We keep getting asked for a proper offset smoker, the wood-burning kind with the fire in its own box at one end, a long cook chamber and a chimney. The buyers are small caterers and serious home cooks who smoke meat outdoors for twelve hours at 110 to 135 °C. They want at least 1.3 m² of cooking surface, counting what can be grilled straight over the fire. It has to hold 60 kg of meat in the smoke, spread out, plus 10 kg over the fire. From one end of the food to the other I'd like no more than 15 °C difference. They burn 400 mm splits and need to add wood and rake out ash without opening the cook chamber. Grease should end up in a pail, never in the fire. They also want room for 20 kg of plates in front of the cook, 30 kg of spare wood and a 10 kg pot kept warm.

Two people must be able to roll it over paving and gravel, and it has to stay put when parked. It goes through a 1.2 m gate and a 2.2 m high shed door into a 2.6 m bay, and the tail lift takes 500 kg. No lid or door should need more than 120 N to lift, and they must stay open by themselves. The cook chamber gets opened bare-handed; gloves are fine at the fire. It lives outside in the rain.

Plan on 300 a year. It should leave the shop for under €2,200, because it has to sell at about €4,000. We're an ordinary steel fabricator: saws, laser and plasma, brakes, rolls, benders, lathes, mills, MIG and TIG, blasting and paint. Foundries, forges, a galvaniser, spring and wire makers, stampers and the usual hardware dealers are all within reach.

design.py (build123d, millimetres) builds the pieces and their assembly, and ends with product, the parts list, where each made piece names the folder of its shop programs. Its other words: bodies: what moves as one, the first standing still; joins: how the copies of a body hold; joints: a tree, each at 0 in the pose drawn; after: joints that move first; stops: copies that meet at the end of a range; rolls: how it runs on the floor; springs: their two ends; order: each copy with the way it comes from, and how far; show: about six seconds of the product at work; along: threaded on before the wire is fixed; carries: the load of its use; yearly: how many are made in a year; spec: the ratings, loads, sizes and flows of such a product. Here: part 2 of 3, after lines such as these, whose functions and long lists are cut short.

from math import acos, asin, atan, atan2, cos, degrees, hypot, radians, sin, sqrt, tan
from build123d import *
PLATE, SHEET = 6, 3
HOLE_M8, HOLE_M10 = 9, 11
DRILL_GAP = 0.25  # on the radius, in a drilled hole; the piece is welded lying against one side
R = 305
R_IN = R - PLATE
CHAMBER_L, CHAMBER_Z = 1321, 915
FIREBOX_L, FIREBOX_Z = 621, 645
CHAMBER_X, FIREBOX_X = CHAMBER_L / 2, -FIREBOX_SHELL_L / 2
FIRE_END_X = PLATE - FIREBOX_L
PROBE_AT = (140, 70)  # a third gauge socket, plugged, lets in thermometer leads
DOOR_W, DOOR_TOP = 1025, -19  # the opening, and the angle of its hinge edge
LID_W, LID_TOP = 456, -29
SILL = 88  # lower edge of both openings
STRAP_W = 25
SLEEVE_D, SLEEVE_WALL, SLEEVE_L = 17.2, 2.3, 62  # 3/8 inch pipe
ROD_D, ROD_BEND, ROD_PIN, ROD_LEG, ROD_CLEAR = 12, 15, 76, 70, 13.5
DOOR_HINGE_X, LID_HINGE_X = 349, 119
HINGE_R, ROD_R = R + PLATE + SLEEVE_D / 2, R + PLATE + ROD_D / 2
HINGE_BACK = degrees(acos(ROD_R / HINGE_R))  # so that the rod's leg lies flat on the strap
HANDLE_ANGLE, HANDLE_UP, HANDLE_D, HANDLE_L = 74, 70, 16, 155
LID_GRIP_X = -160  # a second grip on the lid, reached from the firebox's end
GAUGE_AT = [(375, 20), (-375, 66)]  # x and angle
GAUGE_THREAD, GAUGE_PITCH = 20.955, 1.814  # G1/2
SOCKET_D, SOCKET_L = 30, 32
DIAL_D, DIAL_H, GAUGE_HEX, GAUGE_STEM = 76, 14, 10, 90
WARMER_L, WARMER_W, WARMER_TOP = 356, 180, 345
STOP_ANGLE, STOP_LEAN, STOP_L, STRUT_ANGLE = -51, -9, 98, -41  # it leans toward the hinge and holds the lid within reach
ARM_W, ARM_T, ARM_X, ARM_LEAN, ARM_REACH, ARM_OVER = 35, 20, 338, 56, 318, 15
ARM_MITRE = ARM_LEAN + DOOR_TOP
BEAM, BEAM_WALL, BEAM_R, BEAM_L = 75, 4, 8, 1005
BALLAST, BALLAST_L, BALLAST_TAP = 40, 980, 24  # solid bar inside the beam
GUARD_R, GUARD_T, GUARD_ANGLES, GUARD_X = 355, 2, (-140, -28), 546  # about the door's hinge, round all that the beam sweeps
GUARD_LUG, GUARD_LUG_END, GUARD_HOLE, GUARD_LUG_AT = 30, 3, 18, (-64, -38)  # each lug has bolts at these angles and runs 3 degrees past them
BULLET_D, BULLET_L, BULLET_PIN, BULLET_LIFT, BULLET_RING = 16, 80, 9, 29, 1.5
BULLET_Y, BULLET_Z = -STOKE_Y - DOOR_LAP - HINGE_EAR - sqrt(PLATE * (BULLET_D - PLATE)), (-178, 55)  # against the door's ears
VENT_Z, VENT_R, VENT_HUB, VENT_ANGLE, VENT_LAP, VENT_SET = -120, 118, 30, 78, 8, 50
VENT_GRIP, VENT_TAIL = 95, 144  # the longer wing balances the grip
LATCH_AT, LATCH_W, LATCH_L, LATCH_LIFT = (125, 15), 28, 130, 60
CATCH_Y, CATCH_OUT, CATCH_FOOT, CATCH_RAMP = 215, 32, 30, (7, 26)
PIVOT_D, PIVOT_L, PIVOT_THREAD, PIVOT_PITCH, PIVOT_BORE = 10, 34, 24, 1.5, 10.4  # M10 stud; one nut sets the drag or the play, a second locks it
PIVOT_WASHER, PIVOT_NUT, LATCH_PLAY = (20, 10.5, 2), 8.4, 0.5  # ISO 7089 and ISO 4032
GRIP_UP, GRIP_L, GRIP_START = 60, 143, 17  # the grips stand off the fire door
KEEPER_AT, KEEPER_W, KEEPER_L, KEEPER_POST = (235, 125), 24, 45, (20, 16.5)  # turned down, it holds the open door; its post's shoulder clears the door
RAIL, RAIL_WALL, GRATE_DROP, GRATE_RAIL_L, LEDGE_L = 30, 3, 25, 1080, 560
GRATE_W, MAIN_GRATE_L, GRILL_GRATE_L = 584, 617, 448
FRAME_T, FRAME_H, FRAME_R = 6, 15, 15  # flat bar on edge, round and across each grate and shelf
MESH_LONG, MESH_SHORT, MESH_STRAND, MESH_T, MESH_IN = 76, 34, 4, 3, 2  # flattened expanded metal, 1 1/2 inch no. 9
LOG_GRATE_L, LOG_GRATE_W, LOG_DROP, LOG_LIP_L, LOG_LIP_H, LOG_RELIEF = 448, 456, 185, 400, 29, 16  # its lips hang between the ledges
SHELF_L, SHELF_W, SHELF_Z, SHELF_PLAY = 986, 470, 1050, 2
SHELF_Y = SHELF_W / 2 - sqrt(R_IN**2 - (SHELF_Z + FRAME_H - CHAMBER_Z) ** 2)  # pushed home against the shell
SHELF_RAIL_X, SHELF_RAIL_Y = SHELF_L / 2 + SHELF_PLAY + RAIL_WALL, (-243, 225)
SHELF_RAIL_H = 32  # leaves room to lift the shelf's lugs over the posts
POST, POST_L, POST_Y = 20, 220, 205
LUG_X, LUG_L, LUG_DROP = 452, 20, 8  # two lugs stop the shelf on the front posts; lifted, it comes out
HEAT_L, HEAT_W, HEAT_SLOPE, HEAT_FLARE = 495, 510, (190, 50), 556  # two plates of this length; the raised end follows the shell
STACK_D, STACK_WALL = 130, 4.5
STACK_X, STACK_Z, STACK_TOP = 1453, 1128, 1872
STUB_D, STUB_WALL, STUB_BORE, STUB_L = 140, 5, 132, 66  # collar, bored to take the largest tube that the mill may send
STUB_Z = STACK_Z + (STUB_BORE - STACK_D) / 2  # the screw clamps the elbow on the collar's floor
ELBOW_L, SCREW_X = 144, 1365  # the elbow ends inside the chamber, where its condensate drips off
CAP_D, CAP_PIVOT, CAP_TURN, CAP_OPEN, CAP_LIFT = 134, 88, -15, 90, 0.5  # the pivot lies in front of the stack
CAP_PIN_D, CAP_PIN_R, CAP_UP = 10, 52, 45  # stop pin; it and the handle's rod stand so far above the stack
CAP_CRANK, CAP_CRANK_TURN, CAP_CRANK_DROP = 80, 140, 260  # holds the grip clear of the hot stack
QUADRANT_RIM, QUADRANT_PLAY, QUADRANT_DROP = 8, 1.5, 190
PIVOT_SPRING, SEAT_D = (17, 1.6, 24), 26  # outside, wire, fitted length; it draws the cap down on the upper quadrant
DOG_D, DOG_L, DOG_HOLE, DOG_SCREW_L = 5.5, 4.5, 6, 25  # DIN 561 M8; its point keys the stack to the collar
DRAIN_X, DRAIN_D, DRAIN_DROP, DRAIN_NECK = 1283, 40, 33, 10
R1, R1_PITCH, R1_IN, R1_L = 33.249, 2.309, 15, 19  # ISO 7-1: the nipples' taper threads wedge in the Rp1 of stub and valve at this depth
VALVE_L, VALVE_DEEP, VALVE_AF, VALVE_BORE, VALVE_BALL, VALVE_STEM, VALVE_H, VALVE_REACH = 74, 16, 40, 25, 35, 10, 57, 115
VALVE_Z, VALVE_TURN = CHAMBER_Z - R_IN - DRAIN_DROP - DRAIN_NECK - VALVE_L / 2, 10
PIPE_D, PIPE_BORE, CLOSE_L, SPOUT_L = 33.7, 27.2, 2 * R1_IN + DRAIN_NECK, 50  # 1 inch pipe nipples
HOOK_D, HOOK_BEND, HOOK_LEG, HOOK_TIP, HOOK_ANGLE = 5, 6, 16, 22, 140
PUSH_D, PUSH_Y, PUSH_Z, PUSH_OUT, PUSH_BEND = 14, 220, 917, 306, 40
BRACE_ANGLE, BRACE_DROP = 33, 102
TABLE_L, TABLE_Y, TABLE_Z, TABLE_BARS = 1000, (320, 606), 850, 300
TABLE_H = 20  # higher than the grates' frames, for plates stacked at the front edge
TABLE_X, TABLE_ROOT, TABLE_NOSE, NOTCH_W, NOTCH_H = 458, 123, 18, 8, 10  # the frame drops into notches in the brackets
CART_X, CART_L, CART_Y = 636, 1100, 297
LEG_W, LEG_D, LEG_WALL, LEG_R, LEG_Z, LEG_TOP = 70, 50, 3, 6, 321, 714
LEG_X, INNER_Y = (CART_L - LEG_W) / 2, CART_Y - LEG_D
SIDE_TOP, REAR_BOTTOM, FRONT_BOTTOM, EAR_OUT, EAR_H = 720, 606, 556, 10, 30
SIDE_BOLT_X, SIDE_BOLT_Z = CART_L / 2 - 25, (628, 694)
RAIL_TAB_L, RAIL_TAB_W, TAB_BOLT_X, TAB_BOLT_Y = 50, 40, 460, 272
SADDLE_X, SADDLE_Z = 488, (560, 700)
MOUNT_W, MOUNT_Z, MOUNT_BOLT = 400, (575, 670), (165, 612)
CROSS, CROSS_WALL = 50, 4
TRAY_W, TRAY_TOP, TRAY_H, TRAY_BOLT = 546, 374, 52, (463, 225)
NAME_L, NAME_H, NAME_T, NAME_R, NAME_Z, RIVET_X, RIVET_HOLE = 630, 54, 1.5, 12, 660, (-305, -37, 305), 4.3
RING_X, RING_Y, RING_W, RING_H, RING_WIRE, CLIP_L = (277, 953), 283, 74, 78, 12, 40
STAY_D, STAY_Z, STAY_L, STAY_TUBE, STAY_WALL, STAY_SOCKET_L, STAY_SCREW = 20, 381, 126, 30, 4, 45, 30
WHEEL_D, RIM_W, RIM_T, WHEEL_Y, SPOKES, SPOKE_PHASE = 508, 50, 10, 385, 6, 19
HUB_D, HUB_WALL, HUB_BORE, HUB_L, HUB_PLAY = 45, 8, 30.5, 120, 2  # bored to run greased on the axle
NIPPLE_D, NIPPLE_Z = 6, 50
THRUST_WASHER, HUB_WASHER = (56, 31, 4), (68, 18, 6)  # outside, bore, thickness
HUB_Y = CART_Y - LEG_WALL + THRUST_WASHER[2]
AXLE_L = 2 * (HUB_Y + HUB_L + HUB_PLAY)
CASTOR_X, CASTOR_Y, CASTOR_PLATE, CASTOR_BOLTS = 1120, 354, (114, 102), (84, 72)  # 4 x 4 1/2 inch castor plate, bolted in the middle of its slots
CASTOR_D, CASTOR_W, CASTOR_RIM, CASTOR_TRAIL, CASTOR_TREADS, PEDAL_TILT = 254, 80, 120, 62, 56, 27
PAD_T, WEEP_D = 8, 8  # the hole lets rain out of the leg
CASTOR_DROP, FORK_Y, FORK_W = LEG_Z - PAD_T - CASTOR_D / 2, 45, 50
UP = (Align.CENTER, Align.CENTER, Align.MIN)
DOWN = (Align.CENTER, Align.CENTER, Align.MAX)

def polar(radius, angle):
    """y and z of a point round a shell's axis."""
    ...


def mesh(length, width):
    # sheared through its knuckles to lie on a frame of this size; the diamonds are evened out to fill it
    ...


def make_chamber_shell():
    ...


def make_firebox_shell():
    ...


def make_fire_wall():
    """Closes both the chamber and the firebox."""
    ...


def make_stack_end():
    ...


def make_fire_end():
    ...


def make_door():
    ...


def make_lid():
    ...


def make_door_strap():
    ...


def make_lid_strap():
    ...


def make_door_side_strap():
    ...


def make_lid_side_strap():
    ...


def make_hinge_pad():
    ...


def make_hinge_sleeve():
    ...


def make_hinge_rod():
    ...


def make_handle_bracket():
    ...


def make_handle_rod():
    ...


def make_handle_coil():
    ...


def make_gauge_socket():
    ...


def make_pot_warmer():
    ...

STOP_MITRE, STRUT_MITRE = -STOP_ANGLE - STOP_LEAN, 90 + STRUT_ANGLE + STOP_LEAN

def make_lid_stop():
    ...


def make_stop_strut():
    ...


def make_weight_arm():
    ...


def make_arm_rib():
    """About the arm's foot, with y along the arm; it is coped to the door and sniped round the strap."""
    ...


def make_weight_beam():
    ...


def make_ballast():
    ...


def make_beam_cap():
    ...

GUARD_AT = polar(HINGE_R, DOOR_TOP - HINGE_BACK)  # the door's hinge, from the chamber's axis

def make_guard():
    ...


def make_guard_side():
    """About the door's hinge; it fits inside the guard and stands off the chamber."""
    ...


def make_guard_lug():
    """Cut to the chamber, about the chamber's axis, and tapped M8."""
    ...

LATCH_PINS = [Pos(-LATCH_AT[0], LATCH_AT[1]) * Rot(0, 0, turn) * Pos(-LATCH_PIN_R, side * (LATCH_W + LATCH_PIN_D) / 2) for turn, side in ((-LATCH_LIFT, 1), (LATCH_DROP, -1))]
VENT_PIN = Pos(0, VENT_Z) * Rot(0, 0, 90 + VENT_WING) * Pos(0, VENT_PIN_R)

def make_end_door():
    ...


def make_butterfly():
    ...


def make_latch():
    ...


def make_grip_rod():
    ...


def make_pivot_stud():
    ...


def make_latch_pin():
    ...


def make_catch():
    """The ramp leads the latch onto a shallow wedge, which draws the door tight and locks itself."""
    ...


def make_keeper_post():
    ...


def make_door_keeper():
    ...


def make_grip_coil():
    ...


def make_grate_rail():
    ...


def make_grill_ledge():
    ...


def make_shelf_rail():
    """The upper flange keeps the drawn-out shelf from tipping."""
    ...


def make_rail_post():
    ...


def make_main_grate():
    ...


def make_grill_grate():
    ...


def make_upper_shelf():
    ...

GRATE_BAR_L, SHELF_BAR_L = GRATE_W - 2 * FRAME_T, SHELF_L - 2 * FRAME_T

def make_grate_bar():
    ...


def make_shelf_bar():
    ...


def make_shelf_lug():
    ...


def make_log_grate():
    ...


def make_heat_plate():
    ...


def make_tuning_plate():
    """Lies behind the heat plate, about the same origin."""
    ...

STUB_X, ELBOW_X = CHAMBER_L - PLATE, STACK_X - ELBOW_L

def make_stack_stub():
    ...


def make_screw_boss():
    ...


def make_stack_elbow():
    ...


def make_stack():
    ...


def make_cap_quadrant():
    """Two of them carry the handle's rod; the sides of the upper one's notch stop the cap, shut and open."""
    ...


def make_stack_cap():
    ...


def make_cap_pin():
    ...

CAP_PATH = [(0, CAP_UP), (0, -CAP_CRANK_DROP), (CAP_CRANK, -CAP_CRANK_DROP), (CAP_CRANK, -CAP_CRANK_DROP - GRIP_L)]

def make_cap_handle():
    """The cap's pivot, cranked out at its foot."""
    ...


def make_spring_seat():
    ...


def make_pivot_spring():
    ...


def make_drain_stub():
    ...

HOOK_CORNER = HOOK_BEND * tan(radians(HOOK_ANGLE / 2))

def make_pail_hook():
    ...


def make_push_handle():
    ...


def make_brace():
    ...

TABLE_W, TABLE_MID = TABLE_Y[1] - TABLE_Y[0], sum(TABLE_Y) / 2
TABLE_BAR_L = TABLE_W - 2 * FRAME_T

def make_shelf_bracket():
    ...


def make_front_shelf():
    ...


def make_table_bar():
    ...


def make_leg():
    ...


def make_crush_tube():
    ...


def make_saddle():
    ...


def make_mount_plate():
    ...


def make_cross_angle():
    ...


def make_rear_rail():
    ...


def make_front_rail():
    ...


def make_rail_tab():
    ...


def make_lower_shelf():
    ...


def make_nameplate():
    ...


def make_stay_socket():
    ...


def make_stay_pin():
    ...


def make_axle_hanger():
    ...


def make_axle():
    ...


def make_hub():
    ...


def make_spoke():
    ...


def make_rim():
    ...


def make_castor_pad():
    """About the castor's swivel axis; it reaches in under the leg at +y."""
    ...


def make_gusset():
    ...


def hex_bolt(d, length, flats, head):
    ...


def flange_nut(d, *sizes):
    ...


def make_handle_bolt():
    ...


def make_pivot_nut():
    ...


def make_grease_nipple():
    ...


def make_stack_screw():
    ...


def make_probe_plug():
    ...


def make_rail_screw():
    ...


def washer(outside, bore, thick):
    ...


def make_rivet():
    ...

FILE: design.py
def make_thermometer():
    with BuildPart() as gauge:
        with Locations((0, 0, GAUGE_HEX)):
            Cylinder(DIAL_D / 2, DIAL_H, align=UP)
        fillet(gauge.edges().filter_by(GeomType.CIRCLE), 4)
        with Locations((0, 0, GAUGE_HEX + DIAL_H)):
            Hole(DIAL_D / 2 - 6, 1.5)
        with BuildSketch():
            RegularPolygon(12, 6, major_radius=False)
        extrude(amount=GAUGE_HEX)
        Cylinder(GAUGE_THREAD / 2, 14, align=DOWN)
        Cylinder(3.2, GAUGE_STEM, align=DOWN)
    return gauge.part


def along_bullet(y):
    return Location((0, y, BULLET_D / 2), (90, 0, 0))


def bullet_half(side):
    long = (BULLET_L - BULLET_RING) / 2
    with BuildPart() as half:
        with Locations(along_bullet(side * (BULLET_L - long) / 2)):
            Cylinder(BULLET_D / 2, long)
        fillet(half.edges().filter_by(GeomType.CIRCLE).sort_by(lambda e: side * e.center().Y)[-1], 0.36 * BULLET_D)
    return half.part


def make_bullet_pin():
    with BuildPart() as half:
        add(bullet_half(-1))
        with Locations(along_bullet((BULLET_LIFT - BULLET_RING) / 2)):
            Cylinder(BULLET_PIN / 2, BULLET_LIFT + BULLET_RING)
        chamfer(half.edges().filter_by(GeomType.CIRCLE).sort_by(Axis.Y)[-1], 0.15 * BULLET_PIN)
    return half.part


def make_bullet_barrel():
    with BuildPart() as half:
        add(bullet_half(1))
        with Locations(along_bullet(BULLET_LIFT / 2)):
            Cylinder(BULLET_PIN / 2 + 0.1, BULLET_LIFT + 2, mode=Mode.SUBTRACT)
    return half.part


def make_bullet_ring():
    with BuildPart() as ring:
        with Locations(along_bullet(0)):
            Cylinder(BULLET_D / 2, BULLET_RING - 0.04)
            Hole(BULLET_PIN / 2 + 0.1)
    return ring.part


def pipe_nipple(length, threaded_ends):
    # the taper threads are drawn at their gauge diameter
    with BuildPart() as pipe:
        Cylinder(R1 / 2, length, align=UP)
        with Locations((0, 0, R1_L)):
            Cylinder(PIPE_D / 2, length - threaded_ends * R1_L, align=UP)
        Hole(PIPE_BORE / 2)
    return pipe.part


def make_valve_body():
    with BuildPart() as body:
        Cylinder(VALVE_BALL / 2 + 2.5, VALVE_L - 2 * VALVE_DEEP, rotation=(0, 90, 0))
        for side in (-1, 1):
            with BuildSketch(Plane.YZ.offset(side * VALVE_L / 2)):
                RegularPolygon(VALVE_AF / 2, 6, major_radius=False)
            extrude(amount=-side * (VALVE_DEEP + 1))
        Cylinder(VALVE_STEM / 2 + 3.5, 0.66 * VALVE_H, align=UP)
        Cylinder(VALVE_BORE / 2, VALVE_L, rotation=(0, 90, 0), mode=Mode.SUBTRACT)
        with GridLocations(VALVE_L - VALVE_DEEP, 0, 2, 1):
            Cylinder(R1 / 2, VALVE_DEEP, rotation=(0, 90, 0), mode=Mode.SUBTRACT)
        Sphere(VALVE_BALL / 2 + 0.15, mode=Mode.SUBTRACT)
        Cylinder(VALVE_STEM / 2 + 0.1, VALVE_H, align=UP, mode=Mode.SUBTRACT)
    return body.part


def make_valve_lever():
    low, thick, wide = 0.66 * VALVE_H + 2, 3.4, 18
    with BuildPart() as lever:
        Sphere(VALVE_BALL / 2)
        Cylinder(VALVE_STEM / 2, low + 7, align=UP)
        Cylinder(VALVE_BORE / 2, VALVE_L, rotation=(0, 90, 0), mode=Mode.SUBTRACT)
        with BuildSketch(Plane.XZ):
            with BuildLine():
                Polyline((-wide / 2, low), (wide, low), (2 * wide, VALVE_H - thick), (VALVE_REACH, VALVE_H - thick))
                offset(amount=thick / 2)
            make_face()
        extrude(amount=wide / 2, both=True)
    return lever.part


def make_ring_clip():
    with BuildPart() as clip:
        with BuildSketch(Plane.YZ):
            Circle(RING_WIRE / 2 + 5)
            Rectangle(RING_WIRE + 10, RING_WIRE, align=(Align.CENTER, Align.MIN))
            split(bisect_by=Plane.XZ.offset(-RING_WIRE / 2 - 2))
            Circle(RING_WIRE / 2 + 0.3, mode=Mode.SUBTRACT)
        extrude(amount=CLIP_L / 2, both=True)
    return clip.part


def make_tie_ring():
    with BuildPart() as ring:
        with BuildLine(Plane.XZ) as path:
            bar = FilletPolyline((-RING_W / 2, RING_W / 2 - RING_H), (-RING_W / 2, 0), (RING_W / 2, 0), (RING_W / 2, RING_W / 2 - RING_H), radius=15)
            ThreePointArc(bar @ 1, (0, -RING_H), bar @ 0)
        with BuildSketch(Plane.YZ):
            Circle(RING_WIRE / 2)
        sweep(path=path.wire())
    return ring.part


def make_castor_plate():
    with BuildPart() as plate:
        with BuildSketch():
            RectangleRounded(*CASTOR_PLATE, 8)
            with GridLocations(*CASTOR_BOLTS, 2, 2):
                Circle(HOLE_M10 / 2, mode=Mode.SUBTRACT)
        extrude(amount=-PLATE)
        Cylinder(34, 15, align=DOWN)  # ball race
        Cylinder(9, 22, align=DOWN)  # king pin and its head
        with Locations((0, 0, -21.2)):
            Cylinder(15, 5, align=DOWN)
    return plate.part


CASTOR_AXLE = Location((-CASTOR_TRAIL, 0, -CASTOR_DROP), (90, 0, 0))


def make_castor_fork():
    with BuildPart() as fork:
        with BuildSketch(Plane.XZ):
            Polygon((FORK_W / 2, -15), (-FORK_W / 2, -15), (-CASTOR_TRAIL - FORK_W / 2, -CASTOR_DROP), (FORK_W / 2 - CASTOR_TRAIL, -CASTOR_DROP), align=None)
            with Locations((-CASTOR_TRAIL, -CASTOR_DROP)):
                Circle(FORK_W / 2)
        extrude(amount=FORK_Y + PLATE, both=True)
        with Locations((0, 0, -15 - PLATE)):
            Box(CASTOR_D, 2 * FORK_Y, CASTOR_D, align=DOWN, mode=Mode.SUBTRACT)
        with Locations((0, 0, -15)):
            Cylinder(34, PLATE, align=DOWN)
        Hole(9.1, 30)
        with Locations(CASTOR_AXLE):
            Cylinder(8, 2 * (FORK_Y + PLATE + 5))
            with Locations((0, 0, FORK_Y + PLATE + 8), (0, 0, -FORK_Y - PLATE - 3)):
                Cylinder(11, 7)
    return fork.part


def make_castor_wheel():
    with BuildPart() as wheel:
        with BuildSketch(Plane.XZ) as tyre:
            with Locations(((CASTOR_D + CASTOR_RIM) / 4, 0)):
                Rectangle((CASTOR_D - CASTOR_RIM) / 2, CASTOR_W)
            fillet(tyre.vertices().group_by(Axis.X)[-1], 26)
            fillet(tyre.vertices().group_by(Axis.X)[0], 14)
            with Locations((CASTOR_D / 2, -10), (CASTOR_D / 2, 10)):
                Rectangle(6, 3, mode=Mode.SUBTRACT)
        revolve(axis=Axis.Z)
        Cylinder(CASTOR_RIM / 2 + 2, CASTOR_W / 2)
        Cylinder(20, 2 * FORK_Y - 0.6)
        Hole(8.1)
        with Locations((0, 0, CASTOR_W / 2), (0, 0, -CASTOR_W / 2)):
            with PolarLocations(CASTOR_D / 2, CASTOR_TREADS):
                Box(26, 4, 34, mode=Mode.SUBTRACT)
    return wheel.part


def make_castor_pedal():
    # rocks on the axle; its cam, which squeezes the fork on the hub, is left off
    with BuildPart() as pedal:
        with BuildSketch():
            RectangleRounded(128, 32, 4)
            with Locations((0, -10)):
                RectangleRounded(56, 32, 4)
        extrude(amount=4)
        with Locations((-46, 14), (46, 14)):
            Box(30, 4, 22, align=UP)
        Hole(8.1)
    return pedal.part


# Places
def across(x, y=0, z=0):
    """A plate's x goes to the front, its y up, and its z along the smoker."""
    return Plane((x, y, z), (0, 1, 0), (1, 0, 0)).location


def around(shell_at, x, angle, radius):
    return shell_at * Pos(x, 0, 0) * Rot(-angle, 0, 0) * Pos(0, 0, radius)


def ledges(shell_at, length, drop):
    """A pair of angles with their toes on the shell, drop below its axis."""
    toe = sqrt(R_IN**2 - (drop + RAIL_WALL) ** 2)
    return [shell_at * Rot(0, 0, turn) * across(-length / 2, RAIL - toe, -drop) * Rot(0, 0, 180) for turn in (0, 180)]


def facing(at, way):
    """A screw or nut with its z along way."""
    return Plane(at, z_dir=way).location


SIDES = (-1, 1)
CHAMBER, FIREBOX = Pos(CHAMBER_X, 0, CHAMBER_Z), Pos(FIREBOX_X, 0, FIREBOX_Z)
LEAVES = [(CHAMBER, DOOR_TOP, DOOR_HINGE_X), (FIREBOX, LID_TOP, LID_HINGE_X)]
HINGES = [around(at, s * x, top - HINGE_BACK, HINGE_R) for at, top, x in LEAVES for s in SIDES]
HANDLES = [around(at, 0, HANDLE_ANGLE, R) for at in (CHAMBER, FIREBOX)]
ARMS = around(CHAMBER, 0, DOOR_TOP, R + PLATE) * Rot(ARM_MITRE, 0, 0)
WEIGHT = ARMS * Pos(0, (ARM_T + BEAM) / 2, ARM_REACH)
GUARD = CHAMBER * Pos(0, *GUARD_AT)
STOP = around(FIREBOX, 0, STOP_ANGLE, R) * Rot(-STOP_MITRE, 0, 90)
FIRE_FACE = Plane((FIRE_END_X, 0, FIREBOX_Z), (0, -1, 0), (-1, 0, 0)).location
VENT = FIRE_FACE * Pos(0, VENT_Z, PLATE)
LATCH = FIRE_FACE * Pos(-LATCH_AT[0], LATCH_AT[1], PLATE)

KEEPER = FIRE_FACE * Pos(*KEEPER_AT, KEEPER_POST[1])
PIVOTS = [(VENT, 0), (LATCH, LATCH_PLAY), (KEEPER, 0)]  # the keeper turns on its own post
BUTTERFLY = VENT * Rot(0, 0, VENT_SET)
GRIP_RODS = [at * Pos(0, 0, PLATE + GRIP_UP) * Rot(90, 0, 0) for at in (BUTTERFLY * Location((0, VENT_GRIP, 0), (0, 0, 90)), LATCH * Location((-LATCH_L, 0, 0), (0, 0, 180)),
                                                                         around(FIREBOX, LID_GRIP_X, HANDLE_ANGLE, R_IN) * Rot(0, 0, 180))]
CAP = Pos(STACK_X, 0, STACK_TOP + CAP_LIFT) * Rot(0, 0, CAP_TURN) * Pos(0, CAP_PIVOT, 0)
CAP_ROD = CAP * Rot(0, 0, CAP_CRANK_TURN) * Rot(90, 0, 0)
CAP_SPRING = CAP * Pos(0, 0, -QUADRANT_DROP - PLATE - PIVOT_SPRING[2])
GRIPS = [at * across(GRIP_START) for at in (*GRIP_RODS, CAP_ROD * Location((*CAP_PATH[2], 0), (0, 0, -90)))]
GRATES = [*[(Pos(CHAMBER_X + s * (MAIN_GRATE_L / 2 + 1), 0, CHAMBER_Z - GRATE_DROP), MAIN_GRATE_L) for s in SIDES], (FIREBOX * Pos(0, 0, -GRATE_DROP), GRILL_GRATE_L)]
SHELF, TABLE = Pos(CHAMBER_X, SHELF_Y, SHELF_Z), Pos(CHAMBER_X, TABLE_MID, TABLE_Z)
LUG_Y = FRAME_T - SHELF_W / 6
SHELF_OUT = POST_Y - POST / 2 - SHELF_Y - LUG_Y - FRAME_T / 2
HEAT = Location((PLATE + 1, 0, CHAMBER_Z - sqrt(R_IN**2 - (HEAT_W / 2) ** 2)), (0, 0, -90))
PROBE = across(CHAMBER_L - PLATE, PROBE_AT[0], CHAMBER_Z + PROBE_AT[1])
STAY_SOCKET_Z = STAY_Z + (STAY_TUBE - STAY_D) / 2 - STAY_WALL  # the screw clamps the pin on the floor of the socket
STAY_SCREW_X = PLATE + STAY_SCREW - DRILL_GAP

BOSSES = [Pos(SCREW_X, 0, STUB_Z + STUB_BORE / 2), Pos(STAY_SCREW_X, 0, STAY_SOCKET_Z + STAY_TUBE / 2 - STAY_WALL)]
BULLETS = [FIRE_FACE * Pos(-BULLET_Y, z) for z in BULLET_Z]
VALVE = Plane((DRAIN_X, 0, VALVE_Z), (0, 0, -1), (*polar(1, -VALVE_TURN), 0)).location
SPOUT_TOP = VALVE_Z - VALVE_L / 2 + R1_IN
ENDS = [Pos(CART_X, 0, 0) * Rot(0, 0, turn) for turn in (180, 0)]  # +x points out of that end of the cart
SADDLES = [CART_X + s * (SADDLE_X + PLATE / 2) - PLATE / 2 for s in SIDES]
WHEELS = [Location((CART_X - LEG_X, 0, WHEEL_D / 2), (-s * 90, 0, 0)) for s in SIDES]  # z points outward
HUBS = [at * Location((0, 0, HUB_Y + HUB_PLAY / 2), (0, 0, -s * SPOKE_PHASE + 180 / SPOKES)) for at, s in zip(WHEELS, SIDES)]
CASTORS = [Pos(CASTOR_X, s * CASTOR_Y, LEG_Z - PAD_T) for s in SIDES]
RINGS = [Pos(x, RING_Y, FRONT_BOTTOM - RING_WIRE / 2 - 2) for x in RING_X]
SIDE_BOLTS = [(CART_X + e * SIDE_BOLT_X, s, z) for s in SIDES for e in SIDES for z in SIDE_BOLT_Z]
TRAY_BOLTS = [(CART_X + e * TRAY_BOLT[0], s * TRAY_BOLT[1]) for e in SIDES for s in SIDES]
MOUNT_BOLTS = [(x, s * MOUNT_BOLT[0], MOUNT_BOLT[1]) for x in SADDLES for s in SIDES]
PAD_BOLTS = [castor * at for castor in CASTORS for at in GridLocations(*CASTOR_BOLTS, 2, 2)]

# The door opens until its arms lie on the shell, the lid until its strap leans on the stop, the end door until it meets the firebox's rim.
ARM_OFF = -(ARMS.inverse() * HINGES[0]).position.Y - ARM_T / 2
DOOR_OPEN = 90 - ARM_LEAN - DOOR_TOP + HINGE_BACK + degrees(acos((R - ARM_OFF) / HINGE_R))
STOP_TIP = (HINGES[2].inverse() * STOP * Pos(ROD_D / 2, 0, STOP_L)).position
LID_OPEN = HINGE_BACK + degrees(atan2(STOP_TIP.Z, STOP_TIP.Y) + asin(ROD_D / 2 / hypot(STOP_TIP.Y, STOP_TIP.Z)))
END_DOOR_OPEN = 180 + degrees(atan(BULLET_D / 2 / (R + BULLET_Y)) + asin((BULLET_D / 2 - PLATE) / (R + BULLET_Y)))

if __name__ == "__main__":
    door_strap, door_side, lid_strap, lid_side = make_door_strap(), make_door_side_strap(), make_lid_strap(), make_lid_side_strap()
    pad, sleeve, hinge_rod, arm, beam_cap = make_hinge_pad(), make_hinge_sleeve(), make_hinge_rod(), make_weight_arm(), make_beam_cap()
    bracket, handle_rod, handle_coil, socket, gauge = make_handle_bracket(), make_handle_rod(), make_handle_coil(), make_gauge_socket(), make_thermometer()
    grate_rail, ledge, shelf_rail, post, grate = make_grate_rail(), make_grill_ledge(), make_shelf_rail(), make_rail_post(), make_main_grate()
    grate_mesh, grate_bar, shelf_bar, lug, table_bar = mesh(MAIN_GRATE_L, GRATE_W), make_grate_bar(), make_shelf_bar(), make_shelf_lug(), make_table_bar()
    stud, grip_rod, grip, bullet_pin, barrel = make_pivot_stud(), make_grip_rod(), make_grip_coil(), make_bullet_pin(), make_bullet_barrel()
    brace, shelf_bracket, mount, leg, saddle = make_brace(), make_shelf_bracket(), make_mount_plate(), make_leg(), make_saddle()
    cross, tab, hanger, castor_pad, gusset = make_cross_angle(), make_rail_tab(), make_axle_hanger(), make_castor_pad(), make_gusset()
    hub, spoke, rim, clip, ring, rivet = make_hub(), make_spoke(), make_rim(), make_ring_clip(), make_tie_ring(), make_rivet()
    castor_plate, fork, tyre, pedal = make_castor_plate(), make_castor_fork(), make_castor_wheel(), make_castor_pedal()
    m8 = {length: hex_bolt(8, length, 13, 5.3) for length in (20, 25, 35, 45)}
    m10, m16, button = hex_bolt(10, 25, 16, 6.4), hex_bolt(16, 35, 24, 10), make_rail_screw()
    nut8, nut10 = flange_nut(8, 13, 8, 17.9, 1.2), flange_nut(10, 15, 10, 21.8, 1.5)
    quadrant, boss, rib, pivot_washer, pivot_nut = make_cap_quadrant(), make_screw_boss(), make_arm_rib(), washer(*PIVOT_WASHER), make_pivot_nut()
    thrust_washer, hub_washer, crush = washer(*THRUST_WASHER), washer(*HUB_WASHER), make_crush_tube()
    guard_side, guard_lug = make_guard_side(), make_guard_lug()

    assembly = Compound(children=[
        CHAMBER * make_chamber_shell(),  # Chamber shell-1
        across(0, 0, CHAMBER_Z) * make_fire_wall(),  # Fire wall-1
        across(CHAMBER_L - PLATE, 0, CHAMBER_Z) * make_stack_end(),  # Stack end-1
        FIREBOX * make_firebox_shell(),  # Firebox shell-1
        across(FIRE_END_X, 0, FIREBOX_Z) * make_fire_end(),  # Fire end-1
        PROBE * Pos(0, 0, SOCKET_L) * make_probe_plug(),  # Probe plug-1
        *[at * grate_rail for at in ledges(CHAMBER, GRATE_RAIL_L, GRATE_DROP)],  # Grate rail
        *[at * ledge for drop in (GRATE_DROP, LOG_DROP) for at in ledges(FIREBOX, LEDGE_L, drop)],  # Grill ledge
        *[Plane((CHAMBER_X + s * SHELF_RAIL_X, SHELF_RAIL_Y[0], SHELF_Z - RAIL_WALL + SHELF_RAIL_H / 2), (0, 0, -s), (0, 1, 0)).location * shelf_rail for s in SIDES],  # Shelf rail
        *[across(x, s * POST_Y, SHELF_Z - RAIL_WALL - POST / 2) * post for x in (PLATE, CHAMBER_L - PLATE - POST_L) for s in SIDES],  # Rail post
        *[at * grate for at, length in GRATES[:2]],  # Main grate
        *[at * Pos(0, 0, FRAME_H) * grate_mesh for at, length in GRATES[:2]],  # Main mesh
        GRATES[2][0] * make_grill_grate(),  # Grill grate-1
        GRATES[2][0] * Pos(0, 0, FRAME_H) * mesh(GRILL_GRATE_L, GRATE_W),  # Grill mesh-1
        *[at * Location((s * length / 6, GRATE_BAR_L / 2, FRAME_H / 2), (90, 0, 0)) * grate_bar for at, length in GRATES for s in SIDES],  # Grate bar
        SHELF * make_upper_shelf(),  # Upper shelf-1
        SHELF * Pos(0, 0, FRAME_H) * mesh(SHELF_L, SHELF_W),  # Shelf mesh-1
        *[SHELF * across(-SHELF_BAR_L / 2, s * SHELF_W / 6, FRAME_H / 2) * shelf_bar for s in SIDES],  # Shelf bar
        *[SHELF * Pos(s * LUG_X, LUG_Y, -LUG_DROP) * lug for s in SIDES],  # Shelf lug
        HEAT * make_heat_plate(),  # Heat plate-1
        HEAT * make_tuning_plate(),  # Tuning plate-1
        FIREBOX * Location((0, 0, -LOG_DROP), (0, 0, 90)) * make_log_grate(),  # Log grate-1

        CHAMBER * make_door(),  # Door-1
        *[around(CHAMBER, 0, a, R + PLATE / 2) * across(-(DOOR_W + STRAP_W) / 2) * door_strap for a in (DOOR_TOP, SILL)],  # Door strap
        *[CHAMBER * Pos(s * DOOR_W / 2, 0, 0) * door_side for s in SIDES],  # Door side strap
        FIREBOX * make_lid(),  # Lid-1
        *[around(FIREBOX, 0, a, R + PLATE / 2) * across(-(LID_W + STRAP_W) / 2) * lid_strap for a in (LID_TOP, SILL)],  # Lid strap
        *[FIREBOX * Pos(s * LID_W / 2, 0, 0) * lid_side for s in SIDES],  # Lid side strap
        *[at * across(-SLEEVE_L / 2, 0, -(SLEEVE_D + PLATE) / 2) * pad for at in HINGES],  # Hinge pad
        *[at * across(-SLEEVE_L / 2) * sleeve for at in HINGES],  # Hinge sleeve
        *[at * Rot(-HINGE_BACK, 0, 0) * Rot(0, turn, 0) * Pos(SLEEVE_L / 2 + ROD_CLEAR, 0, 0) * hinge_rod for at, turn in zip(HINGES, (180, 0) * 2)],  # Hinge rod
        *[at * across(x) * bracket for at in HANDLES for x in (-HANDLE_L / 2 - PLATE, HANDLE_L / 2)],  # Handle bracket
        *[at * across(-HANDLE_L / 2, 0, HANDLE_UP) * handle_rod for at in HANDLES],  # Handle rod
        *[at * across(0.5 - HANDLE_L / 2, 0, HANDLE_UP) * handle_coil for at in HANDLES],  # Handle coil
        *[at * facing((s * (HANDLE_L / 2 + PLATE), 0, HANDLE_UP), (s, 0, 0)) * make_handle_bolt() for at in HANDLES for s in SIDES],  # Handle bolt
        *[at * socket for at in [*[around(CHAMBER, x, a, R_IN) for x, a in GAUGE_AT], PROBE]],  # Gauge socket
        *[around(CHAMBER, x, a, R_IN + SOCKET_L) * gauge for x, a in GAUGE_AT],  # Thermometer
        *[ARMS * Location((s * ARM_X, 0, 0), (0, 0, 90)) * arm for s in SIDES],  # Weight arm
        *[ARMS * across(s * ARM_X - PLATE / 2) * rib for s in SIDES],  # Arm rib
        WEIGHT * across(-BEAM_L / 2) * make_weight_beam(),  # Weight beam-1
        WEIGHT * across(-BALLAST_L / 2, (BALLAST - BEAM) / 2 + BEAM_WALL) * make_ballast(),  # Ballast-1
        *[WEIGHT * across(x) * beam_cap for x in (-BEAM_L / 2 - SHEET, BEAM_L / 2)],  # Beam cap
        *[ARMS * facing((s * ARM_X, -ARM_T / 2, ARM_REACH), (0, -1, 0)) * m8[45] for s in SIDES],  # Weight bolt, thread lock
        GUARD * make_guard(),  # Guard-1
        *[GUARD * across(x) * guard_side for x in (-GUARD_X - SHEET, GUARD_X)],  # Guard side
        *[CHAMBER * across(x) * guard_lug for x in (-GUARD_X, GUARD_X - PLATE)],  # Guard lug
        *[around(CHAMBER, s * (GUARD_X + SHEET), a, R + GUARD_HOLE) * Rot(0, s * 90, 0) * m8[20] for s in SIDES for a in GUARD_LUG_AT],  # Guard bolt
        FIREBOX * Pos(0, 0, WARMER_TOP - SHEET / 2) * make_pot_warmer(),  # Pot warmer-1
        STOP * make_lid_stop(),  # Lid stop-1
        around(FIREBOX, 0, STRUT_ANGLE, R_IN) * Rot(0, 0, 90) * make_stop_strut(),  # Stop strut-1

        FIRE_FACE * make_end_door(),  # End door-1
        *[at * bullet_pin for at in BULLETS],  # Bullet hinge pin
        *[at * make_bullet_ring() for at in BULLETS],  # Bullet hinge ring
        *[at * barrel for at in BULLETS],  # Bullet hinge barrel
        BUTTERFLY * make_butterfly(),  # Butterfly-1
        LATCH * make_latch(),  # Latch-1
        FIRE_FACE * Pos(*KEEPER_AT) * make_keeper_post(),  # Keeper post-1
        KEEPER * make_door_keeper(),  # Door keeper-1
        *[at * grip_rod for at in GRIP_RODS],  # Grip rod
        *[FIRE_FACE * at * make_latch_pin() for at in (*LATCH_PINS, VENT_PIN)],  # Latch pin
        Plane((FIRE_END_X, CATCH_Y, FIREBOX_Z + LATCH_AT[1] - LATCH_W / 2), (-1, 0, 0), (0, 1, 0)).location * make_catch(),  # Catch-1
        *[at * Pos(0, 0, -PLATE) * stud for at, play in PIVOTS[:2]],  # Pivot stud
        *[at * Pos(0, 0, PLATE + play) * pivot_washer for at, play in PIVOTS],  # Pivot washer
        *[at * Pos(0, 0, PLATE + play + PIVOT_WASHER[2] + z) * pivot_nut for z in (0, PIVOT_NUT) for at, play in PIVOTS],  # Pivot nut
        *[at * grip for at in GRIPS],  # Grip coil

        across(STUB_X, 0, STUB_Z) * make_stack_stub(),  # Stack stub-1
        Location((ELBOW_X, 0, STACK_Z), (0, 90, 0)) * make_stack_elbow(),  # Stack elbow-1
        Pos(STACK_X, 0, STACK_Z) * make_stack(),  # Stack-1
        *[at * boss for at in BOSSES],  # Screw boss
        Pos(SCREW_X, 0, STACK_Z + STACK_D / 2 + DOG_SCREW_L - DOG_L) * make_stack_screw(),  # Stack screw-1
        *[CAP * Pos(0, 0, -PLATE - drop) * quadrant for drop in (0, QUADRANT_DROP)],  # Cap quadrant
        CAP * make_stack_cap(),  # Stack cap-1
        CAP * Pos(-CAP_PIN_R, 0, -PLATE) * make_cap_pin(),  # Cap pin-1
        CAP_ROD * make_cap_handle(),  # Cap handle-1
        CAP_SPRING * make_pivot_spring(),  # Pivot spring-1
        CAP_SPRING * Pos(0, 0, -SHEET) * make_spring_seat(),  # Spring seat-1

        Pos(DRAIN_X, 0, CHAMBER_Z - R_IN - DRAIN_DROP) * make_drain_stub(),  # Drain stub-1
        Pos(DRAIN_X, 0, VALVE_Z + VALVE_L / 2 - R1_IN) * pipe_nipple(CLOSE_L, 2),  # Drain nipple-1
        VALVE * make_valve_body(),  # Valve body-1
        VALVE * make_valve_lever(),  # Valve lever-1
        Location((DRAIN_X, 0, SPOUT_TOP), (180, 0, 0)) * pipe_nipple(SPOUT_L, 1),  # Spout-1
        Pos(DRAIN_X, -(PIPE_D + HOOK_D) / 2, SPOUT_TOP - SPOUT_L + HOOK_D + HOOK_BEND - HOOK_CORNER - 2) * Rot(0, 0, -90) * Rot(90, 0, 0) * make_pail_hook(),  # Pail hook-1
        Pos(CHAMBER_L, 0, PUSH_Z) * make_push_handle(),  # Push handle-1
        *[Location((CHAMBER_L, s * PUSH_Y, PUSH_Z - PUSH_D / 2 - BRACE_DROP), (0, 90 - BRACE_ANGLE, 0)) * brace for s in SIDES],  # Brace

        *[across(CHAMBER_X + s * TABLE_X - PLATE / 2, TABLE_MID, TABLE_Z) * shelf_bracket for s in SIDES],  # Shelf bracket
        TABLE * make_front_shelf(),  # Front shelf-1
        TABLE * Pos(0, 0, TABLE_H) * mesh(TABLE_L, TABLE_W),  # Table mesh-1
        *[TABLE * at * Location((0, TABLE_BAR_L / 2, TABLE_H / 2), (90, 0, 0)) * table_bar for at in GridLocations(TABLE_BARS, 0, 4, 1)],  # Table bar

        *[end * Pos(LEG_X, s * (CART_Y - LEG_D / 2), LEG_Z) * leg for end in ENDS for s in SIDES],  # Leg
        *[end * facing((SIDE_BOLT_X, s * INNER_Y, z - DRILL_GAP), (0, s, 0)) * crush for end in ENDS for s in SIDES for z in SIDE_BOLT_Z],  # Crush tube
        *[across(x, 0, CHAMBER_Z) * saddle for x in SADDLES],  # Saddle
        *[across(x - PLATE, 0, CHAMBER_Z) * mount for x in SADDLES],  # Mount plate
        *[facing((x - PLATE, y, z), (-1, 0, 0)) * m10 for x, y, z in MOUNT_BOLTS],  # Mount bolt
        *[across(x + PLATE, y, z) * nut10 for x, y, z in MOUNT_BOLTS],  # Mount nut
        *[end * Plane((SADDLE_X + PLATE, -INNER_Y, TRAY_TOP - SHEET - CROSS_WALL), (-1, 0, 0), (0, 1, 0)).location * cross for end in ENDS],  # Cross angle
        Pos(CART_X, 0, TRAY_TOP - SHEET) * make_lower_shelf(),  # Lower shelf-1
        *[Pos(x, y, TRAY_TOP) * m8[20] for x, y in TRAY_BOLTS],  # Shelf bolt
        *[facing((x, y, TRAY_TOP - SHEET - CROSS_WALL), (0, 0, -1)) * nut8 for x, y in TRAY_BOLTS],  # Shelf nut
        Plane((CART_X, -CART_Y - SHEET, SIDE_TOP), (-1, 0, 0), (0, 1, 0)).location * make_rear_rail(),  # Rear rail-1
        Plane((CART_X, CART_Y + SHEET, SIDE_TOP), (1, 0, 0), (0, -1, 0)).location * make_front_rail(),  # Front rail-1
        *[facing((x, s * (CART_Y + SHEET), z), (0, s, 0)) * button for x, s, z in SIDE_BOLTS],  # Rail screw
        *[facing((x, s * INNER_Y, z), (0, -s, 0)) * nut8 for x, s, z in SIDE_BOLTS],  # Rail nut
        *[Location((CART_X + e * (LEG_X - LEG_W / 2), TAB_BOLT_Y, FRONT_BOTTOM - PLATE), (0, 0, 90 + 90 * e)) * tab for e in SIDES],  # Rail tab
        *[Pos(CART_X + e * TAB_BOLT_X, TAB_BOLT_Y, FRONT_BOTTOM + SHEET) * m8[35] for e in SIDES],  # Tab bolt
        *[facing((CART_X + e * TAB_BOLT_X, TAB_BOLT_Y, FRONT_BOTTOM - PLATE), (0, 0, -1)) * nut8 for e in SIDES],  # Tab nut
        Location((CART_X, -CART_Y - SHEET, NAME_Z), (90, 0, 0)) * make_nameplate(),  # Nameplate-1
        *[Location((CART_X + x, -CART_Y - SHEET - NAME_T, NAME_Z), (90, 0, 0)) * rivet for x in RIVET_X],  # Rivet
        *[at * clip for at in RINGS],  # Ring clip
        *[at * ring for at in RINGS],  # Tie ring
        across(PLATE, 0, STAY_SOCKET_Z) * make_stay_socket(),  # Stay socket-1
        across(SADDLES[0] - STAY_L, 0, STAY_Z) * make_stay_pin(),  # Stay pin-1
        Pos(STAY_SCREW_X, 0, STAY_Z + STAY_D / 2 + 25) * m8[25],  # Stay screw-1

        *[Location((CART_X - LEG_X, y, WHEEL_D / 2), (90, 0, 0)) * hanger for y in (LEG_WALL + PLATE - CART_Y, CART_Y - LEG_WALL)],  # Axle hanger
        WHEELS[0] * Pos(0, 0, -AXLE_L / 2) * make_axle(),  # Axle-1
        *[at * Pos(0, 0, CART_Y - LEG_WALL) * thrust_washer for at in WHEELS],  # Thrust washer
        *[at * hub for at in HUBS],  # Hub
        *[at * across(HUB_D / 2, 0, NIPPLE_Z) * make_grease_nipple() for at in HUBS],  # Grease nipple
        *[at * Location((0, 0, WHEEL_Y), (0, 0, -s * SPOKE_PHASE + i * 360 / SPOKES)) * across(HUB_D / 2) * spoke for at, s in zip(WHEELS, SIDES) for i in range(SPOKES)],  # Spoke
        *[at * Pos(0, 0, WHEEL_Y) * rim for at in WHEELS],  # Rim
        *[at * Pos(0, 0, AXLE_L / 2) * hub_washer for at in WHEELS],  # Hub washer
        *[at * Pos(0, 0, AXLE_L / 2 + HUB_WASHER[2]) * m16 for at in WHEELS],  # Hub bolt, thread lock
        CASTORS[0] * castor_pad,  # Castor pad-1
        CASTORS[1] * Location((0, 0, PAD_T), (180, 0, 0)) * castor_pad,  # Castor pad-2
        *[Location((CASTOR_X + PLATE, s * CART_Y, LEG_Z), (0, 0, 90 - 90 * s)) * across(-PLATE / 2) * gusset for s in SIDES],  # Gusset
        *[at * castor_plate for at in CASTORS],  # Castor plate
        *[at * fork for at in CASTORS],  # Castor fork
        *[at * CASTOR_AXLE * tyre for at in CASTORS],  # Castor wheel
        *[at * CASTOR_AXLE * Location((0, 0, FORK_Y + PLATE + 0.2), (0, 0, -PEDAL_TILT)) * pedal for at in CASTORS],  # Castor pedal
        *[at * Location((0, 0, -PLATE), (180, 0, 0)) * m10 for at in PAD_BOLTS],  # Castor bolt
        *[at * Pos(0, 0, PAD_T) * nut10 for at in PAD_BOLTS],  # Castor nut
    ])


def copies(name, *numbers):
    return [f"{name}-{n}" for n in numbers]


def made(material, finish, *names, **more):
    return {name: {"folder": name.lower().replace(" ", "_"), "material": material, "finish": finish, **more} for name in names}


def bought(what, *names, **more):
    return {name: {"bought": what, **more} for name in names}


def stainless(what, *names, **more):
    return bought(what, *names, finish="stainless steel", **more)


def thread(male, d, pitch, start, end):
    return {"male": male, "d": d, "pitch": pitch, "from": start, "to": end}


def welds(base, *others):
    return [[other, base, "weld"] for other in others]


def put(way, travel, *names):
    return {"put": list(names), "from": list(way), "travel": travel}


def group(name, first, *steps):
    return {"group": name, "steps": [{"put": [first]}, *steps]}


def hinge(name, on, at, axis, **more):
    return {"name": name, "type": "hinge", "on": on, "moves": name, "at": list(at.position), "axis": list(axis), **more}


def outward(at):
    return at.z_axis.direction


BLACK = "#2b2b2d paint"  # heat-resistant
A2 = "stainless steel 304"
CASTOR = "swivel castor with side brake, 254 x 80 flat-free tyre, plate 114 x 102, 200 kg"
BULLET = "weld-on bullet hinge 16 x 80, 70 kg a pair"
BALL_VALVE = "ball valve Rp1, female, lever, DN 25, 30 bar"
D_RING = "weld-on tie-down D-ring 12 mm with clip"
LEFT, RIGHT, REAR, FRONT, BELOW, ABOVE = (-1, 0, 0), (1, 0, 0), (0, -1, 0), (0, 1, 0), (0, 0, -1), (0, 0, 1)
OFF_SHELL = (0, *polar(1, (DOOR_TOP + SILL) / 2))
DOOR = ["Door-1", *copies("Door strap", 1, 2), *copies("Door side strap", 1, 2), *copies("Hinge rod", 1, 2), *copies("Handle bracket", 1, 2),
        "Handle rod-1", "Handle coil-1", *copies("Handle bolt", 1, 2), *copies("Gauge socket", 1, 2), *copies("Thermometer", 1, 2),
        *copies("Weight arm", 1, 2), *copies("Arm rib", 1, 2), "Weight beam-1", "Ballast-1", *copies("Beam cap", 1, 2), *copies("Weight bolt, thread lock", 1, 2)]
LID = ["Lid-1", *copies("Lid strap", 1, 2), *copies("Lid side strap", 1, 2), *copies("Hinge rod", 3, 4), *copies("Handle bracket", 3, 4),
       "Handle rod-2", "Handle coil-2", *copies("Handle bolt", 3, 4), "Pot warmer-1", "Grip rod-3", "Grip coil-3"]
PANELS = {  # each frame, its mesh and its bars
    "Main grate-1": ("Main mesh-1", copies("Grate bar", 1, 2)), "Main grate-2": ("Main mesh-2", copies("Grate bar", 3, 4)),
    "Grill grate-1": ("Grill mesh-1", copies("Grate bar", 5, 6)), "Upper shelf-1": ("Shelf mesh-1", copies("Shelf bar", 1, 2)),
    "Front shelf-1": ("Table mesh-1", copies("Table bar", 1, 2, 3, 4))}
LUGS = copies("Shelf lug", 1, 2)
PAIR = {1: "rear", 2: "front"}
SPOKE_SETS = {n: copies("Spoke", *range((n - 1) * SPOKES + 1, n * SPOKES + 1)) for n in PAIR}


def radial(angle):
    return (0, *polar(1, angle))


def lay_in(name, opened, *path):
    return {"put": [name], "path": [list(move) for move in path], "aside": {copy: [0, 0, 600] for copy in opened}}


def expanded(metal, length, width):
    return f"flattened expanded metal, {metal}, {MESH_SHORT} x {MESH_LONG} x {MESH_T}, sheared to {length - 2 * MESH_IN} x {width - 2 * MESH_IN}"


def panel(name, hoop, *more):
    sheet, bars = PANELS[hoop]
    return group(name, hoop, put(ABOVE, 30, *bars), *more, put(ABOVE, 30, sheet))


def strapped(leaf_name, top, brackets):
    return [put(radial(top), 40, f"{leaf_name} strap-1"), put(radial(SILL), 40, f"{leaf_name} strap-2"),
            put(LEFT, 40, f"{leaf_name} side strap-1"), put(RIGHT, 40, f"{leaf_name} side strap-2"),
            put(radial(HANDLE_ANGLE), 40, *copies("Handle bracket", *brackets))]


product = {
    "name": "Offset smoker, 24 inch, on a wheeled cart",
    "yearly": 300,
    "pieces": {
        **made("mild steel S235", BLACK, "Chamber shell", "Firebox shell", "Door", "Lid", inside="bare steel"),
        **made("mild steel S235", BLACK,
               "Fire wall", "Stack end", "Fire end", "Door strap", "Door side strap", "Lid strap", "Lid side strap", "Hinge pad", "Hinge sleeve", "Handle bracket",
               "Handle rod", "Gauge socket", "Guard", "Guard side", "Guard lug", "Weight arm", "Arm rib", "Weight beam", "Beam cap", "Pot warmer", "Stop strut",
               "End door", "Door keeper", "Butterfly", "Latch", "Grip rod", "Latch pin", "Catch", "Stack stub", "Stack elbow", "Stack", "Screw boss",
               "Cap quadrant", "Stack cap", "Cap pin", "Cap handle", "Spring seat", "Drain stub", "Pail hook", "Push handle", "Brace", "Shelf bracket", "Front shelf", "Table bar",
               "Leg", "Crush tube", "Saddle", "Mount plate", "Cross angle", "Lower shelf", "Rear rail", "Front rail", "Rail tab", "Stay socket", "Stay pin",
               "Axle", "Hub", "Spoke", "Rim", "Castor pad", "Gusset"),
        **made("structural steel S355", BLACK, "Hinge rod", "Lid stop", "Axle hanger"),
        **made("mild steel S235", BLACK, "Pivot stud", threads=[thread(True, PIVOT_D, PIVOT_PITCH, [0, 0, PIVOT_L - PIVOT_THREAD], [0, 0, PIVOT_L])]),
        **made("mild steel S235", BLACK, "Keeper post", threads=[thread(True, PIVOT_D, PIVOT_PITCH, *[[0, 0, KEEPER_POST[1] + PIVOT_L - PLATE - z] for z in (PIVOT_THREAD, 0)])]),
        **made("mild steel S235", "bare steel", "Grate rail", "Grill ledge", "Shelf rail", "Rail post", "Heat plate", "Tuning plate", "Log grate", "Ballast"),
        **made(A2, "stainless steel", "Main grate", "Upper shelf", "Grill grate", "Grate bar", "Shelf bar", "Shelf lug", "Nameplate", "Handle coil"),
        **made(A2, "stainless steel", "Grip coil", flexible=True),
        **made("stainless spring steel 301", "stainless steel", "Pivot spring"),
        **stainless(expanded("stainless 304", MAIN_GRATE_L, GRATE_W), "Main mesh", material=A2),
        **stainless(expanded("stainless 304", GRILL_GRATE_L, GRATE_W), "Grill mesh", material=A2),
        **stainless(expanded("stainless 304", SHELF_L, SHELF_W), "Shelf mesh", material=A2),
        **bought(expanded("mild steel", TABLE_L, TABLE_W), "Table mesh", material="mild steel S235", finish=BLACK),
        **stainless("serrated hex flange bolt M8 x 20, stainless, DIN 6921", "Handle bolt", material=A2, grams=16,
                    threads=[thread(True, 8, 1.25, [0, 0, 0], [0, 0, -20])]),
        **stainless("ISO4017 M8x20", "Shelf bolt", "Guard bolt"),
        **stainless("ISO4017 M8x25", "Stay screw"),
        **stainless("ISO4017 M8x35", "Tab bolt"),
        **stainless("ISO4017 M8x45", "Weight bolt, thread lock"),
        **stainless("ISO4032 M10", "Pivot nut"),
        **stainless("ISO7089 M10", "Pivot washer"),
        **stainless("ISO4017 M10x25", "Mount bolt", "Castor bolt"),
        **bought("ISO4017 M16x35", "Hub bolt, thread lock", finish=BLACK),
        **stainless("ISO7380 M8x65", "Rail screw"),
        **stainless("serrated flange nut M8, stainless, DIN 6923", "Shelf nut", "Rail nut", "Tab nut", material=A2, grams=8,
                    threads=[thread(False, 8, 1.25, [0, 0, 0], [0, 0, 8])]),
        **stainless("serrated flange nut M10, stainless, DIN 6923", "Mount nut", "Castor nut", material=A2, grams=13,
                    threads=[thread(False, 10, 1.5, [0, 0, 0], [0, 0, 10])]),
        **stainless("hexagon set screw with dog point M8 x 25, DIN 561, stainless", "Stack screw", material=A2, grams=14,
                    threads=[thread(True, 8, 1.25, [0, 0, 0], [0, 0, DOG_L - DOG_SCREW_L])]),
        **stainless("screw plug DIN908 G1/2, stainless, hexagon socket 10", "Probe plug", material=A2, grams=46,
                    threads=[thread(True, GAUGE_THREAD, GAUGE_PITCH, [0, 0, -2.7], [0, 0, -14])]),
        **bought("grease nipple M6, DIN 71412 A, straight", "Grease nipple", material="zinc steel", finish="zinc steel", grams=3.1,
                 threads=[thread(True, NIPPLE_D, 1, [0, 0, -5.5], [0, 0, 0])]),
        **stainless("RIVET 4x4.5", "Rivet", material=A2),
        **bought("plain washer ISO 7089 M30, 56 x 4", "Thrust washer", material="zinc steel", finish="zinc steel", grams=54),
        **bought("large washer DIN 1052 M16, 68 x 6", "Hub washer", material="zinc steel", finish="zinc steel", grams=159),
        **stainless("bimetal dial thermometer 76 mm, G1/2, 10 to 290 C", "Thermometer", material=A2, grams=190,
                    threads=[thread(True, GAUGE_THREAD, GAUGE_PITCH, [0, 0, 0], [0, 0, -14])]),
        **bought(BULLET, "Bullet hinge pin", material="mild steel S235", finish=BLACK, grams=76),
        **bought(BULLET, "Bullet hinge ring", material="brass", finish="brass", grams=2),
        **bought(BULLET, "Bullet hinge barrel", material="mild steel S235", finish=BLACK, grams=45),
        **bought("close nipple R1 x 40, taper threads, EN 10241, galvanised", "Drain nipple", material="zinc steel", finish="zinc steel", grams=75,
                 threads=[thread(True, R1, R1_PITCH, [0, 0, z], [0, 0, z + R1_L]) for z in (0, CLOSE_L - R1_L)]),
        **bought("weld nipple R1 x 50, taper thread, EN 10241, black", "Spout", material="mild steel S235", finish=BLACK, grams=110,
                 threads=[thread(True, R1, R1_PITCH, [0, 0, 0], [0, 0, R1_L])]),
        **bought(BALL_VALVE, "Valve body", material="brass", finish="brass", grams=420,
                 threads=[thread(False, R1, R1_PITCH, [s * VALVE_L / 2, 0, 0], [s * (VALVE_L / 2 - VALVE_DEEP), 0, 0]) for s in SIDES]),
        **bought(BALL_VALVE, "Valve lever", material="steel", finish="#2468c8 paint", grams=120),
        **bought(D_RING, "Ring clip", material="mild steel S235", finish=BLACK, grams=75),
        **bought(D_RING, "Tie ring", material="mild steel S235", finish=BLACK, grams=230),
        **bought(CASTOR, "Castor plate", material="zinc steel", finish="zinc steel", grams=800),
        **bought(CASTOR, "Castor fork", material="zinc steel", finish="zinc steel", grams=1500),
        **bought(CASTOR, "Castor wheel", material="rubber", finish="black rubber", grams=2600),
        **bought(CASTOR, "Castor pedal", material="zinc steel", finish="zinc steel", grams=180),
    },

    "bodies": {
        "frame": ["Chamber shell-1"],
        "door": DOOR,
        "lid": LID,
        "end door": ["End door-1", *copies("Bullet hinge barrel", 1, 2), *copies("Latch pin", 1, 2, 3),
                     *copies("Pivot stud", 1, 2), *copies("Pivot washer", 1, 2), *copies("Pivot nut", 1, 2, 4, 5)],
        "butterfly": ["Butterfly-1", "Grip rod-1", "Grip coil-1"],
        "latch": ["Latch-1", "Grip rod-2", "Grip coil-2"],
        "door keeper": ["Door keeper-1"],
        "cap": ["Stack cap-1", "Cap pin-1", "Cap handle-1", "Spring seat-1", "Grip coil-4"],
        "shelf": ["Upper shelf-1", "Shelf mesh-1", *copies("Shelf bar", 1, 2), *LUGS],
        "drain": ["Valve lever-1"],
        **{f"{side} wheel": [f"Hub-{n}", f"Grease nipple-{n}", f"Rim-{n}", *SPOKE_SETS[n]] for n, side in PAIR.items()},
        **{f"{side} castor {part}": [f"Castor {part}-{n}"] for n, side in PAIR.items() for part in ("fork", "wheel", "pedal")},
        **{f"ring {n}": [f"Tie ring-{n}"] for n in (1, 2)},
    },
    "joins": [  # all welds are MIG; their beads, and the butt welds that close shells, frames and rims, are not drawn
        *welds("Chamber shell-1", "Fire wall-1", "Stack end-1", "Drain stub-1",
               *[f"{name}-{n}" for name in ("Grate rail", "Hinge pad", "Mount plate", "Shelf bracket") for n in (1, 2)]),
        *welds("Fire wall-1", "Firebox shell-1", "Stay socket-1", *copies("Rail post", 1, 2)),
        *welds("Stack end-1", "Gauge socket-3", "Stack stub-1", "Push handle-1", *copies("Brace", 1, 2), *copies("Rail post", 3, 4)),
        *welds("Push handle-1", *copies("Brace", 1, 2)),
        *welds("Shelf rail-1", *copies("Rail post", 1, 2)),
        *welds("Shelf rail-2", *copies("Rail post", 3, 4)),
        *welds("Firebox shell-1", "Fire end-1", "Lid stop-1", "Stop strut-1", *copies("Grill ledge", 1, 2, 3, 4), *copies("Hinge pad", 3, 4)),
        *welds("Lid stop-1", "Stop strut-1"),
        *[[f"Hinge sleeve-{n}", f"Hinge pad-{n}", "weld"] for n in range(1, 5)],
        *welds("Fire end-1", "Catch-1", "Keeper post-1", *copies("Bullet hinge pin", 1, 2)),
        *welds("Door-1", *[f"{name}-{n}" for name in ("Door strap", "Door side strap", "Handle bracket", "Gauge socket", "Arm rib") for n in (1, 2)]),
        *[[f"Arm rib-{n}", f"Weight arm-{n}", "weld"] for n in (1, 2)],
        *welds("Door strap-1", *copies("Hinge rod", 1, 2), *copies("Weight arm", 1, 2)),
        *welds("Weight beam-1", "Ballast-1", *copies("Beam cap", 1, 2)),
        *welds("Chamber shell-1", *copies("Guard lug", 1, 2)),
        *welds("Guard-1", *copies("Guard side", 1, 2)),
        *welds("Lid-1", "Pot warmer-1", "Grip rod-3", *copies("Lid strap", 1, 2), *copies("Lid side strap", 1, 2), *copies("Handle bracket", 3, 4)),
        *welds("Lid strap-1", *copies("Hinge rod", 3, 4)),
        *welds("End door-1", *copies("Latch pin", 1, 2, 3), *copies("Pivot stud", 1, 2), *copies("Bullet hinge barrel", 1, 2)),
        *welds("Butterfly-1", "Grip rod-1"),
        *welds("Latch-1", "Grip rod-2"),
